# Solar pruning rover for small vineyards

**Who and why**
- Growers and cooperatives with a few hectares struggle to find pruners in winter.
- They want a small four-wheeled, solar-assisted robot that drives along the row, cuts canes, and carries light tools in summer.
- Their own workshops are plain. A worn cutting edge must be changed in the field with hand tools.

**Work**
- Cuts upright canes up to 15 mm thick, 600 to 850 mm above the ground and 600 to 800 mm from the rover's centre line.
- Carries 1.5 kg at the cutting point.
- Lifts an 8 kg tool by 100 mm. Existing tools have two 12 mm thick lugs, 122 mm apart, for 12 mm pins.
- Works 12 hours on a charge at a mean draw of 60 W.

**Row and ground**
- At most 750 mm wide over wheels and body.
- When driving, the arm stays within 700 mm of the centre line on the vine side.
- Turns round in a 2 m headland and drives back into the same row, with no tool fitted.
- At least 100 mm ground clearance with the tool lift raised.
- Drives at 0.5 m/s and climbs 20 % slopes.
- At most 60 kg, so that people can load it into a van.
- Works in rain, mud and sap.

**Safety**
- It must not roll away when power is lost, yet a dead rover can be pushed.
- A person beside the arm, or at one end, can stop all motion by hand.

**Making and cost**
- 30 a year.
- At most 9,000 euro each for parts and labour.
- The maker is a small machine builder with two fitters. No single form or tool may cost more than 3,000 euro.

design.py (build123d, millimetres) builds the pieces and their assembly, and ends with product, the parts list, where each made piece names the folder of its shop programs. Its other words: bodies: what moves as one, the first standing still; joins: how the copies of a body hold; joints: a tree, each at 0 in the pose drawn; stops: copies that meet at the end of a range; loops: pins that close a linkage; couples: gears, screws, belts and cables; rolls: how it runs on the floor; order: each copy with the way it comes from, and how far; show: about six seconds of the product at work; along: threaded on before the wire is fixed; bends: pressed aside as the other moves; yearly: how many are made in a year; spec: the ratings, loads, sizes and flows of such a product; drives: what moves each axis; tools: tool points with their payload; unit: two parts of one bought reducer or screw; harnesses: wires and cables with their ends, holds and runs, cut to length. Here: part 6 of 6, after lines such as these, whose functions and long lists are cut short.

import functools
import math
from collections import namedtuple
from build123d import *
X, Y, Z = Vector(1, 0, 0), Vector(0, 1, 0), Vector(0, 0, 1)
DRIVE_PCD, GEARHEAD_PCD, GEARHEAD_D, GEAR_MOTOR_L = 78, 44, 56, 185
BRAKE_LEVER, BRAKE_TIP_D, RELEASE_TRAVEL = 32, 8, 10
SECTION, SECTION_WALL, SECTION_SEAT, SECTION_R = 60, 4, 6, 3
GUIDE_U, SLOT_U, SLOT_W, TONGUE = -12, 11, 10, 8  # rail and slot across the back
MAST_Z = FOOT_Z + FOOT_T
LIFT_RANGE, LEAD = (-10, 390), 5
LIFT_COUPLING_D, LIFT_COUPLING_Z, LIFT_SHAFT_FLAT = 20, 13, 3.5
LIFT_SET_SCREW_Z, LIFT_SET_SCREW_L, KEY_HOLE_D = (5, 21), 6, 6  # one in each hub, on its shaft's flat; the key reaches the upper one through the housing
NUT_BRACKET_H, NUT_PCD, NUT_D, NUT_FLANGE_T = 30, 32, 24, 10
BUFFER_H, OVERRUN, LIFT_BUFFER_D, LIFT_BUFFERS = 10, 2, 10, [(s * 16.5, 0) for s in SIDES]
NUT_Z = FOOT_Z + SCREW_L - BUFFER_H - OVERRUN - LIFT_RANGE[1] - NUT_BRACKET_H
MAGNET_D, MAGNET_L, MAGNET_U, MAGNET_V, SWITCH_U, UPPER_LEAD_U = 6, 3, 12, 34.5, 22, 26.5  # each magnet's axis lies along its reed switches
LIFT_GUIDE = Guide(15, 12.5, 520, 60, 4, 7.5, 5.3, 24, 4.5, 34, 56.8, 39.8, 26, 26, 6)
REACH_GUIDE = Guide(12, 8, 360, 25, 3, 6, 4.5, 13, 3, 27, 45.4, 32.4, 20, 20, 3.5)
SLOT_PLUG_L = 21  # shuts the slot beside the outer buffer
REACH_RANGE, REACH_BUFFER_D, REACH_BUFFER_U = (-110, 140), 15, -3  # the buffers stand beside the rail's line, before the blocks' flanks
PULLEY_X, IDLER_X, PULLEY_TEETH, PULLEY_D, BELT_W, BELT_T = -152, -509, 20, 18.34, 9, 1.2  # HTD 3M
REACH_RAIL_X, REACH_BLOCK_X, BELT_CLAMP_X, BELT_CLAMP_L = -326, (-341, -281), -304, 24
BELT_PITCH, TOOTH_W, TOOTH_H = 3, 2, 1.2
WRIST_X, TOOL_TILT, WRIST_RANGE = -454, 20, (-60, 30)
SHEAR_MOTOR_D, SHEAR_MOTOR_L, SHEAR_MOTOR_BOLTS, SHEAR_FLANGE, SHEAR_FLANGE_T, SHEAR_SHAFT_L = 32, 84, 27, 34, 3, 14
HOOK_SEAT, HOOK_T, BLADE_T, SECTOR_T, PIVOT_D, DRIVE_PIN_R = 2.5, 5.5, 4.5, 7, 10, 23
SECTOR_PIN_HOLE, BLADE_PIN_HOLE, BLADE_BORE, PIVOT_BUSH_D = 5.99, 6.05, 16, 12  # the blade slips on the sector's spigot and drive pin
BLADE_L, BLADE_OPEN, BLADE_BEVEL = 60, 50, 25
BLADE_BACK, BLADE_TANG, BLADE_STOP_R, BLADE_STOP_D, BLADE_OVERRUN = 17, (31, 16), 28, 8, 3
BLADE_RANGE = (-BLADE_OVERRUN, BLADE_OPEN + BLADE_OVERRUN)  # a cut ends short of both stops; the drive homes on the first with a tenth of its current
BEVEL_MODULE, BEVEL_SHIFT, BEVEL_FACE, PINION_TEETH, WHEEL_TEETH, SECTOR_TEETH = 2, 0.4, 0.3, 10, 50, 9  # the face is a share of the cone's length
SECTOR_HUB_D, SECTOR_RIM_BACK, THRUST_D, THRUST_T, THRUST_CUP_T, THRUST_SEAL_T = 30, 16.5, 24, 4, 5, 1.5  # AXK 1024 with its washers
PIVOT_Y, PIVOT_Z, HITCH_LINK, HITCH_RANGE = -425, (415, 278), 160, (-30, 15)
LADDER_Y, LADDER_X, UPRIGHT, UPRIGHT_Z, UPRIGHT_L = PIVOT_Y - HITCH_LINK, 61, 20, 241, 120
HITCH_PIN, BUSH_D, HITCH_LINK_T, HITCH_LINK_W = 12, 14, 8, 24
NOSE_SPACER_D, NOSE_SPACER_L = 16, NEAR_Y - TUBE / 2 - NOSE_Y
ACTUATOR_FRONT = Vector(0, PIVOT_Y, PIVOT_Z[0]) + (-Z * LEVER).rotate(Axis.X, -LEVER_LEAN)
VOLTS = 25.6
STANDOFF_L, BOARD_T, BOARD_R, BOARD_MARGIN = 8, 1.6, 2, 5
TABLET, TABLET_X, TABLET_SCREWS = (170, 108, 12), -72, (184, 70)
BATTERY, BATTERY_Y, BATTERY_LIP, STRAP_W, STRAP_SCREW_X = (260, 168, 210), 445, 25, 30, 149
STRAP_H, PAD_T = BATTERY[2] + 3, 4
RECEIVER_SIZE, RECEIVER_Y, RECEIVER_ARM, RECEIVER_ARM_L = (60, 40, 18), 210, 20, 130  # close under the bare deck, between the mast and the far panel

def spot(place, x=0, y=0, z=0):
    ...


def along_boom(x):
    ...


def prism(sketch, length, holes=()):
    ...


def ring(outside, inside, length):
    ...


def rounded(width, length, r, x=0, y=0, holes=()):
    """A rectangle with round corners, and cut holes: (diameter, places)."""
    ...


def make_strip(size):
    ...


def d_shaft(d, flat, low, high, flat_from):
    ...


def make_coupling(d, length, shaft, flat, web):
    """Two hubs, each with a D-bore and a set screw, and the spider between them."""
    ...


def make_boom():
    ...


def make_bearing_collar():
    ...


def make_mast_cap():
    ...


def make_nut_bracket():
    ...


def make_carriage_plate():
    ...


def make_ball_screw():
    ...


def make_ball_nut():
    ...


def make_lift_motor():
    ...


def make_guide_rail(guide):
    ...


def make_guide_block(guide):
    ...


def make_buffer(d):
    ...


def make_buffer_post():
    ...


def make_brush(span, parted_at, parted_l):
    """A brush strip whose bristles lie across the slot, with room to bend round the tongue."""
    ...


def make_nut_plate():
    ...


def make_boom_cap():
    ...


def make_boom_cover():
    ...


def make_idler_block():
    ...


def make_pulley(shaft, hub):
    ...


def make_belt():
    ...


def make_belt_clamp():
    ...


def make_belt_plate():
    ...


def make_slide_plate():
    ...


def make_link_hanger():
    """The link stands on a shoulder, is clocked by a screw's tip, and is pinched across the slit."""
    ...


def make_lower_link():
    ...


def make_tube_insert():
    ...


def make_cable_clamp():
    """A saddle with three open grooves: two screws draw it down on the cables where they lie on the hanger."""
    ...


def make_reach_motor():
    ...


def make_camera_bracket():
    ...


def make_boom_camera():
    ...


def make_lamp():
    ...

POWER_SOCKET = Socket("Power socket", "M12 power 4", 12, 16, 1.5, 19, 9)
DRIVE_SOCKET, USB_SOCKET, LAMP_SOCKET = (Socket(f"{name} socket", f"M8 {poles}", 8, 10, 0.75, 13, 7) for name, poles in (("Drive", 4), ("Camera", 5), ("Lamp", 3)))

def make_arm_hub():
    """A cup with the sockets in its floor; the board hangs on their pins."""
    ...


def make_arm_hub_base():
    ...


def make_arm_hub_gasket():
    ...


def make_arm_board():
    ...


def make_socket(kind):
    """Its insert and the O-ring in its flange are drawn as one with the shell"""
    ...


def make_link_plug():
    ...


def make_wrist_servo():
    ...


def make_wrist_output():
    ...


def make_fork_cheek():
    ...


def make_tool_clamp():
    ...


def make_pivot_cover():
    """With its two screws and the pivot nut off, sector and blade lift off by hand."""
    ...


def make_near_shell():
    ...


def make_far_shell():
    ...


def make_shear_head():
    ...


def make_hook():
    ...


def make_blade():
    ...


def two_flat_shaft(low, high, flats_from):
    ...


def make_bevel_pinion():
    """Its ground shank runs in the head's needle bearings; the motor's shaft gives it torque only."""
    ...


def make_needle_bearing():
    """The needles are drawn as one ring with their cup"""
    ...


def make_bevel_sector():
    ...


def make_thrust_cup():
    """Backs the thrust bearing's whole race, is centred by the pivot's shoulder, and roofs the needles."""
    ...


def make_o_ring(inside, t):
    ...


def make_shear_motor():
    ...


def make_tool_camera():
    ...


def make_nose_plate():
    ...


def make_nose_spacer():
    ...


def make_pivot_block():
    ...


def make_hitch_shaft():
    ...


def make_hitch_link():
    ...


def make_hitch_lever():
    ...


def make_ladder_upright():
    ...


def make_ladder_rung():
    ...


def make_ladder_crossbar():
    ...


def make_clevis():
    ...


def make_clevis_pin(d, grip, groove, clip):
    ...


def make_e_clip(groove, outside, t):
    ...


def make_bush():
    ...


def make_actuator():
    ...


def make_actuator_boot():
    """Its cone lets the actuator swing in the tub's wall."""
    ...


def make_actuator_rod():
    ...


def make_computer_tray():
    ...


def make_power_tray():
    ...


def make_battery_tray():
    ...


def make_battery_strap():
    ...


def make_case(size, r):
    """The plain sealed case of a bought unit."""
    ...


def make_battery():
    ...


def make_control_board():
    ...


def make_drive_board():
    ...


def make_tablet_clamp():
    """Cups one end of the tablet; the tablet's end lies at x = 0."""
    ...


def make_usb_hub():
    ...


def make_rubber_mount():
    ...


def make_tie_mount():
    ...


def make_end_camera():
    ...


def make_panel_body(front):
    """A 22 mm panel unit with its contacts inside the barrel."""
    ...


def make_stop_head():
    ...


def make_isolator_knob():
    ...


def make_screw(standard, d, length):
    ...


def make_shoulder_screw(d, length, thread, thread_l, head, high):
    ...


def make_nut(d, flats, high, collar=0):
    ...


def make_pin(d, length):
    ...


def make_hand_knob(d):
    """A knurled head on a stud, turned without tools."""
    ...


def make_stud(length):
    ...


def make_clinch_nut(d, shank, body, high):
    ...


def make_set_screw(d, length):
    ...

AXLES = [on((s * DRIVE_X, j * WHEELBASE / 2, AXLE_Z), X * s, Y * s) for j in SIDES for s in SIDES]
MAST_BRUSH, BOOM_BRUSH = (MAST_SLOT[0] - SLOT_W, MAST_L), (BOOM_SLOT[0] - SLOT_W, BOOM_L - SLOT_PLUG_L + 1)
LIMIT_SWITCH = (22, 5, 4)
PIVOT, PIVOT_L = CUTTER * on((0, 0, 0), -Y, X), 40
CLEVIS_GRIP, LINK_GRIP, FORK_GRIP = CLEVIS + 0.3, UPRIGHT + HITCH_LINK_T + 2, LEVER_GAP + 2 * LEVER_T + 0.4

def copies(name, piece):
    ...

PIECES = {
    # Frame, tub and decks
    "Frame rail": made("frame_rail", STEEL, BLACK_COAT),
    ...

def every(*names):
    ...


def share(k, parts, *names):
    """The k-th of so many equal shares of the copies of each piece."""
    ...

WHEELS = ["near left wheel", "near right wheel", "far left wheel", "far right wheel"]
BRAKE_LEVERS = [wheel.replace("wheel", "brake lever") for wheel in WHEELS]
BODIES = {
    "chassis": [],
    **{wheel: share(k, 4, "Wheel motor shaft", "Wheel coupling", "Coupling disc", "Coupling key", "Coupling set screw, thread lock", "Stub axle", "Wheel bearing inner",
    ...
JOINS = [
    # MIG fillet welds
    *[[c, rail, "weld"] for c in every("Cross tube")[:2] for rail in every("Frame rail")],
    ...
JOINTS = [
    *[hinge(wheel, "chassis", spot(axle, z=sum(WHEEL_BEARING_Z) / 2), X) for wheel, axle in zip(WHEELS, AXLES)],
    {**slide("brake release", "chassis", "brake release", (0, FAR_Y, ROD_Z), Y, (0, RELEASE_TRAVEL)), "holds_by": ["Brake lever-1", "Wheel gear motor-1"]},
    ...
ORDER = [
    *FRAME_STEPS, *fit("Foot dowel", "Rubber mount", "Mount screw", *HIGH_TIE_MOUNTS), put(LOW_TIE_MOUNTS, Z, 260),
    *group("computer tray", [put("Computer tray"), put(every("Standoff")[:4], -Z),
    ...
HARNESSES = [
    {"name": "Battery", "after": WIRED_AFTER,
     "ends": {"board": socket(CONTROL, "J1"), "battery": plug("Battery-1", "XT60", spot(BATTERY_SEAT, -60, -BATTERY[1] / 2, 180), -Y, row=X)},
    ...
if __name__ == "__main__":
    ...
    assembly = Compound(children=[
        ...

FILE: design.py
        *copies("Fixed bearing outer", ring(26, 15.7, 16)),  # Fixed bearing outer
        *copies("Bearing collar", make_bearing_collar()),  # Bearing collar
        *copies("Bearing lock nut, thread lock", make_nut(10, 16, 5)),  # Bearing lock nut, thread lock
        *copies("Ball screw", make_ball_screw()),  # Ball screw
        *copies("Ball nut", make_ball_nut()),  # Ball nut
        *copies("Nut bracket", make_nut_bracket()),  # Nut bracket
        *copies("Ball nut screw", make_screw("ISO4762", 4, 20)),  # Ball nut screw
        *copies("Lift coupling", make_coupling(LIFT_COUPLING_D, 26, 8, LIFT_SHAFT_FLAT, 13)),  # Lift coupling
        *copies("Lift set screw, thread lock", make_set_screw(3, LIFT_SET_SCREW_L)),  # Lift set screw, thread lock
        *copies("Lift motor", make_lift_motor()),  # Lift motor
        *copies("Lift motor shaft", d_shaft(8, LIFT_SHAFT_FLAT, -9.9, 25, 8)),  # Lift motor shaft
        *copies("Lift motor screw", make_screw("ISO4762", 4, 12)),  # Lift motor screw
        *copies("Top bearing inner", ring(12.5, 8, 7)),  # Top bearing inner
        *copies("Top bearing outer", ring(22, 13.1, 7)),  # Top bearing outer
        *copies("Mast cap", make_mast_cap()),  # Mast cap
        *copies("Mast cap screw", make_screw("ISO7380", 6, 16)),  # Mast cap screw
        *copies("Spigot washer", ring(17, 6.4, 3)),  # Spigot washer
        *copies("Spigot screw", make_screw("ISO7380", 6, 20)),  # Spigot screw
        *copies("Lift rail", make_guide_rail(LIFT_GUIDE)),  # Lift rail
        *copies("Lift rail screw", make_screw("ISO4762", 4, 16)),  # Lift rail screw
        *copies("Lift block", make_guide_block(LIFT_GUIDE)),  # Lift block
        *copies("Lift buffer", make_buffer(LIFT_BUFFER_D)),  # Lift buffer
        *copies("Buffer post", make_buffer_post()),  # Buffer post
        *copies("Lift limit switch", make_case(LIMIT_SWITCH, 1)),  # Lift limit switch
        *copies("Lift magnet", make_pin(MAGNET_D, MAGNET_L)),  # Lift magnet

        *copies("Mast brush", make_brush(MAST_BRUSH, NUT_Z + NUT_BRACKET_H / 2 - MAST_Z, NUT_BRACKET_H)),  # Mast brush
        *copies("Carriage plate", make_carriage_plate()),  # Carriage plate
        *copies("Lift block screw", make_screw("ISO4762", 4, 16)),  # Lift block screw
        *copies("Tongue screw", make_screw("ISO4762", 4, 20)),  # Tongue screw
        *copies("Boom", make_boom()),  # Boom
        *copies("Nut plate", make_nut_plate()),  # Nut plate
        *copies("Boom bolt", make_screw("ISO4762", 6, 25)),  # Boom bolt
        *copies("Boom cap", make_boom_cap()),  # Boom cap
        *copies("Boom cap screw", make_screw("ISO7380", 6, 16)),  # Boom cap screw
        *copies("Boom cover", make_boom_cover()),  # Boom cover
        *copies("Boom cover screw", make_screw("ISO7380", 3, 6)),  # Boom cover screw
        *copies("Reach motor", make_reach_motor()),  # Reach motor
        *copies("Reach motor shaft", d_shaft(6, 2.5, -9.9, 24, 4)),  # Reach motor shaft
        *copies("Reach motor screw, thread lock", make_screw("ISO4762", 4, 8)),  # Reach motor screw, thread lock
        *copies("Drive pulley", make_pulley(6, 7.5)),  # Drive pulley
        *copies("Pulley set screw, thread lock", make_set_screw(3, 4)),  # Pulley set screw, thread lock
        *copies("Idler pulley", make_pulley(6.03, 2.4)),  # Idler pulley
        *copies("Idler axle", make_shoulder_screw(6, 16, 5, 9.5, 10, 4.5)),  # Idler axle
        *copies("Idler block", make_idler_block()),  # Idler block
        *copies("Tension screw", make_screw("ISO7380", 4, 20)),  # Tension screw
        *copies("Tension lock screw", make_set_screw(4, 12)),  # Tension lock screw
        *copies("Reach belt", make_belt()),  # Reach belt
        *copies("Reach rail", make_guide_rail(REACH_GUIDE)),  # Reach rail
        *copies("Reach rail screw", make_screw("ISO4762", 3, 8)),  # Reach rail screw
        *copies("Reach buffer", make_buffer(REACH_BUFFER_D)),  # Reach buffer
        *copies("Reach limit switch", make_case(LIMIT_SWITCH, 1)),  # Reach limit switch
        *copies("Boom brush", make_brush(BOOM_BRUSH, along_boom(BELT_CLAMP_X), BELT_CLAMP_L)),  # Boom brush
        *copies("Slot plug", make_strip((SLOT_W, SECTION_SEAT, SLOT_PLUG_L))),  # Slot plug
        *copies("Arm hub", make_arm_hub()),  # Arm hub
        *copies("Arm hub base", make_arm_hub_base()),  # Arm hub base
        *copies("Arm hub gasket", make_arm_hub_gasket()),  # Arm hub gasket
        *copies("Arm hub screw", make_screw("ISO7380", 4, 8)),  # Arm hub screw
        *copies("Arm hub corner screw", make_screw("ISO4762", 3, 30)),  # Arm hub corner screw
        *copies("Arm board", make_arm_board()),  # Arm board
        *copies("Power socket", make_socket(POWER_SOCKET)),  # Power socket
        *copies("Drive socket", make_socket(DRIVE_SOCKET)),  # Drive socket
        *copies("Camera socket", make_socket(USB_SOCKET)),  # Camera socket
        *copies("Lamp socket", make_socket(LAMP_SOCKET)),  # Lamp socket
        *copies("Power socket nut", make_nut(POWER_SOCKET.thread, POWER_SOCKET.flats, 2.8)),  # Power socket nut
        *copies("Small socket nut", make_nut(USB_SOCKET.thread, USB_SOCKET.flats, 2.8)),  # Small socket nut
        *copies("Camera bracket", make_camera_bracket()),  # Camera bracket
        *copies("Bracket screw", make_screw("ISO7380", 4, 8)),  # Bracket screw
        *copies("Boom stereo camera", make_boom_camera()),  # Boom stereo camera
        *copies("Work lamp", make_lamp()),  # Work lamp
        *copies("Bracket nut", make_nut(12, 15, 2.8)),  # Bracket nut
        *copies("Reach block", make_guide_block(REACH_GUIDE)),  # Reach block
        *copies("Slide plate", make_slide_plate()),  # Slide plate
        *copies("Reach block screw", make_screw("ISO4762", 3, 8)),  # Reach block screw
        *copies("Belt clamp", make_belt_clamp()),  # Belt clamp
        *copies("Belt clamp screw", make_screw("ISO4762", 4, 16)),  # Belt clamp screw
        *copies("Belt plate", make_belt_plate()),  # Belt plate
        *copies("Belt plate screw", make_screw("ISO4762", 3, 10)),  # Belt plate screw
        *copies("Reach magnet", make_pin(MAGNET_D, MAGNET_L)),  # Reach magnet
        *copies("Link hanger", make_link_hanger()),  # Link hanger
        *copies("Hanger screw, thread lock", make_screw("ISO10642", 5, 18)),  # Hanger screw, thread lock
        *copies("Hanger dowel", make_pin(5, 14)),  # Hanger dowel
        *copies("Link clamp screw", make_screw("ISO4762", 5, 25)),  # Link clamp screw
        *copies("Link clocking screw", make_screw("ISO7380", 4, 8)),  # Link clocking screw
        *copies("Cable clamp", make_cable_clamp()),  # Cable clamp
        *copies("Cable clamp screw", make_screw("ISO7380", 4, 16)),  # Cable clamp screw
        *copies("Lower link", make_lower_link()),  # Lower link
        *copies("Link end cap", make_tube_insert()),  # Link end cap
        *copies("Link plug", make_link_plug()),  # Link plug
        *copies("Plug screw", make_screw("ISO7380", 4, 10)),  # Plug screw
        *copies("Servo screw", make_screw("ISO4762", 4, 30)),  # Servo screw
        *copies("Wrist servo", make_wrist_servo()),  # Wrist servo
        *copies("Wrist output", make_wrist_output()),  # Wrist output
        *copies("Fork cheek", make_fork_cheek()),  # Fork cheek
        *copies("Horn screw, thread lock", make_screw("ISO7380", 3, 6)),  # Horn screw, thread lock
        *copies("Tool clamp", make_tool_clamp()),  # Tool clamp
        *copies("Tool clamp screw", make_screw("ISO4762", 4, 65)),  # Tool clamp screw
        *copies("Tool clamp nut", make_nut(4, 7, 3.2, 1.8)),  # Tool clamp nut
        *copies("Near shell", make_near_shell()),  # Near shell
        *copies("Far shell", make_far_shell()),  # Far shell
        *copies("Shell screw", make_screw("ISO7380", 4, 10)),  # Shell screw
        *copies("Shear motor", make_shear_motor()),  # Shear motor
        *copies("Shear motor shaft", two_flat_shaft(-7.9, SHEAR_SHAFT_L, 2.2)),  # Shear motor shaft
        *copies("Shear head", make_shear_head()),  # Shear head
        *copies("Shear motor screw, thread lock", make_screw("ISO4762", 3, 10)),  # Shear motor screw, thread lock
        *copies("Bevel pinion", make_bevel_pinion()),  # Bevel pinion
        *copies("Pinion bearing", make_needle_bearing()),  # Pinion bearing
        *copies("Bevel sector", make_bevel_sector()),  # Bevel sector
        *copies("Hook", make_hook()),  # Hook
        *copies("Hook screw, thread lock", make_screw("ISO10642", 6, 16)),  # Hook screw, thread lock
        *copies("Blade", make_blade()),  # Blade
        *copies("Blade pin", make_pin(6, 10)),  # Blade pin
        *copies("Pivot bush", ring(PIVOT_BUSH_D + 0.04, PIVOT_D, 10)),  # Pivot bush
        *copies("Blade stop pin", make_pin(BLADE_STOP_D, 24)),  # Blade stop pin
        *copies("Pivot screw", make_shoulder_screw(PIVOT_D, PIVOT_L, 8, 13, 16, 7)),  # Pivot screw
        *copies("Thrust bearing", ring(THRUST_D, 10.05, THRUST_T)),  # Thrust bearing
        *copies("Thrust seal", make_o_ring(THRUST_D, THRUST_SEAL_T)),  # Thrust seal
        *copies("Thrust cup", make_thrust_cup()),  # Thrust cup
        *copies("Pivot washer", ring(16, 8.4, 1.6)),  # Pivot washer
        *copies("Pivot nut", make_nut(8, 13, 6.8, 2.4)),  # Pivot nut
        *copies("Pivot cover", make_pivot_cover()),  # Pivot cover
        *copies("Pivot cover screw", make_screw("ISO7380", 3, 10)),  # Pivot cover screw
        *copies("Tool stereo camera", make_tool_camera()),  # Tool stereo camera
        *copies("Tool camera screw", make_screw("ISO4762", 3, 16)),  # Tool camera screw
        *copies("Nose spacer", make_nose_spacer()),  # Nose spacer
        *copies("Spacer seal", ring(NOSE_SPACER_D + 3, NOSE_SPACER_D - 0.5, 12)),  # Spacer seal
        *copies("Spacer screw", make_screw("ISO4762", 6, 35)),  # Spacer screw
        *copies("Nose plate", make_nose_plate()),  # Nose plate
        *copies("Pivot block", make_pivot_block()),  # Pivot block
        *copies("Pivot block screw", make_screw("ISO4762", 6, 45)),  # Pivot block screw
        *copies("Shaft bush", make_bush()),  # Shaft bush
        *copies("Hitch shaft", make_hitch_shaft()),  # Hitch shaft
        *copies("Hitch link", make_hitch_link()),  # Hitch link
        *copies("Hitch lever", make_hitch_lever()),  # Hitch lever
        *copies("Link bush", make_bush()),  # Link bush
        *copies("Ladder upright", make_ladder_upright()),  # Ladder upright
        *copies("Ladder rung", make_ladder_rung()),  # Ladder rung
        *copies("Ladder crossbar", make_ladder_crossbar()),  # Ladder crossbar
        *copies("Top stud", make_stud(40)),  # Top stud
        *copies("Prong", make_stud(85)),  # Prong
        *copies("Stud nut", make_nut(12, 18, 6)),  # Stud nut
        *copies("Top clevis", make_clevis()),  # Top clevis
        *copies("Tool clevis", make_clevis()),  # Tool clevis
        *copies("Clevis pin", make_clevis_pin(HITCH_PIN, CLEVIS_GRIP, 9, 1.1)),  # Clevis pin
        *copies("Link pin", make_clevis_pin(HITCH_PIN, LINK_GRIP, 9, 1.1)),  # Link pin
        *copies("Hitch pin clip", make_e_clip(9, 18.5, 1.1)),  # Hitch pin clip
        *copies("Hitch actuator", make_actuator()),  # Hitch actuator
        *copies("Actuator rod", make_actuator_rod()),  # Actuator rod
        *copies("Actuator seal", make_actuator_boot()),  # Actuator seal
        *copies("Actuator pin", make_clevis_pin(6, FORK_GRIP, 5, 0.7)),  # Actuator pin
        *copies("Actuator pin clip", make_e_clip(5, 11, 0.7)),  # Actuator pin clip
        *copies("Rubber mount", make_rubber_mount()),  # Rubber mount
        *copies("Mount screw", make_screw("ISO7380", 4, 6)),  # Mount screw
        *copies("Tray screw", make_screw("ISO7380", 4, 6)),  # Tray screw
        *copies("Computer tray", make_computer_tray()),  # Computer tray
        *copies("Power tray", make_power_tray()),  # Power tray
        *copies("Standoff", ring(4.2, 3, STANDOFF_L)),  # Standoff
        *copies("Board screw", make_screw("ISO7380", 3, 6)),  # Board screw
        *copies("Control board", make_control_board()),  # Control board
        *copies("Drive board", make_drive_board()),  # Drive board
        *copies("Tray nut", make_clinch_nut(4, 5.4, 7.9, 2)),  # Tray nut
        *copies("Tablet", make_case(TABLET, 4)),  # Tablet
        *copies("Tablet clamp", make_tablet_clamp()),  # Tablet clamp
        *copies("Camera hub", make_usb_hub()),  # Camera hub
        *copies("Computer screw", make_screw("ISO7380", 4, 10)),  # Computer screw
        *copies("Satellite receiver", make_case(RECEIVER_SIZE, 6)),  # Satellite receiver
        *copies("Battery tray", make_battery_tray()),  # Battery tray
        *copies("Battery", make_battery()),  # Battery
        *copies("Battery strap", make_battery_strap()),  # Battery strap
        *copies("Battery pad", prism(rounded(200, STRAP_W - 5, 1), PAD_T)),  # Battery pad
        *copies("Strap nut", make_clinch_nut(6, 8.7, 11, 4)),  # Strap nut
        *copies("Strap knob", make_hand_knob(6)),  # Strap knob
        *copies("Tie mount", make_tie_mount()),  # Tie mount
        *copies("End camera", make_end_camera()),  # End camera
        *copies("End camera lens", make_pin(10, 3)),  # End camera lens
        *copies("End camera nut", make_nut(12, 15, 2.8)),  # End camera nut
        *copies("Emergency stop body", make_panel_body(11)),  # Emergency stop body
        *copies("Emergency stop head", make_stop_head()),  # Emergency stop head
        *copies("Isolator", make_panel_body(6)),  # Isolator
        *copies("Isolator knob", make_isolator_knob()),  # Isolator knob
        *copies("Charging socket", make_panel_body(14)),  # Charging socket
        *copies("Panel nut", make_nut(22, 26, 2.5)),  # Panel nut
    ])

product = {
    "name": "Solar vineyard pruning robot, four-wheeled field rover",
    "yearly": 30,
    "pieces": PIECES,
    "bodies": BODIES,
    "joins": JOINS,
    "joints": JOINTS,
    "loops": [{"between": ["lower links", "ladder"], "at": (0, LADDER_Y, PIVOT_Z[1]), "axis": X},
              {"between": ["actuator rod", "upper links"], "at": ACTUATOR_FRONT, "axis": X},
              *[{"between": ["brake release", lever], "type": "slot", "along": Z, "at": spot(axle, 0, -BRAKE_LEVER, -GEAR_MOTOR_L - 4), "axis": X}
                for lever, axle in zip(BRAKE_LEVERS, AXLES)]],
    "couples": [{"follows": "lift screw", "drive": "lift", "ratio": -360 / LEAD, "between": ["Ball screw-1", "Ball nut-1"], "unit": True},
                {"follows": "reach pulley", "drive": "reach", "ratio": 360 / (BELT_PITCH * PULLEY_TEETH), "between": ["Drive pulley-1", "Belt clamp-1"], "belt": "Reach belt-1"},
                {"follows": "reach idler", "drive": "reach pulley", "between": ["Idler pulley-1", "Drive pulley-1"], "belt": "Reach belt-1"},
                {"follows": "shear pinion", "drive": "blade", "ratio": -WHEEL_TEETH / PINION_TEETH, "between": ["Bevel pinion-1", "Bevel sector-1"]}],
    "bends": [["Mast brush-1", "Nut bracket-1"], ["Boom brush-1", "Belt clamp-1"], ["Actuator seal-1", "Hitch actuator-1"]],
    "stops": [*[{"joint": "blade", "at": at, "between": ["Blade-1", pin]} for at, pin in zip(BLADE_RANGE, every("Blade stop pin"))],
              *[{"joint": "brake release", "at": at, "between": [f"Rod stop pin-{k}", f"Cross tube-{k}"]} for k, at in ((1, 0), (2, RELEASE_TRAVEL))]],
    "rolls": {"along": Y, "wheels": [[wheel, f"Tyre-{k + 1}"] for k, wheel in enumerate(WHEELS)]},
    "drives": [*[{"joint": wheel, "by": share(k, 4, "Wheel gear motor", "Wheel motor shaft"), "rated": 25, "peak": 30, "speed": 180, "brake": True} for k, wheel in enumerate(WHEELS)],
               {"joint": "lift", "by": every("Lift motor", "Lift motor shaft"), "rated": 150, "peak": 400, "speed": 100, "brake": True},
               {"joint": "reach", "by": every("Reach motor", "Reach motor shaft"), "rated": 80, "peak": 100, "speed": 200, "brake": True},
               {"joint": "wrist", "by": every("Wrist servo", "Wrist output"), "rated": 5, "peak": 8, "speed": 90},
               {"joint": "blade", "by": every("Shear motor", "Shear motor shaft"), "rated": 24, "peak": 60, "speed": 100},
               {"joint": "hitch", "by": every("Hitch actuator", "Actuator rod"), "rated": 2000, "peak": 2000, "speed": 6, "brake": True}],  # no brake, but a self-locking screw
    "tools": [{"on": "Hook-1", "at": spot(PIVOT, -36, -9), "payload_kg": 1.5},
              {"on": "Ladder crossbar-1", "at": (0, LADDER_Y, UPRIGHT_Z), "payload_kg": 8}],
    "harnesses": HARNESSES,
    "order": ORDER,
    "show": [{"move": {"roll": 300, "hitch": 14}, "seconds": 1.5},
             {"move": {"lift": 260, "reach": 130, "wrist": TOOL_TILT}, "seconds": 2.6},
             {"move": {"blade": BLADE_OPEN}, "seconds": 0.5},
             {"move": {"blade": 0, "lift": 120, "reach": 40, "wrist": -15}, "seconds": 1.4},
             {"move": {"blade": BLADE_OPEN}, "seconds": 0.5},
             {"move": {"blade": 0, "lift": 0, "reach": -60, "wrist": 0, "hitch": -20, "roll": 600}, "seconds": 2}],
    "spec": {"grams": 60000, "volts": VOLTS, "watts": 60, "run_hours": 12, "use": "vehicle, outdoor"},
}
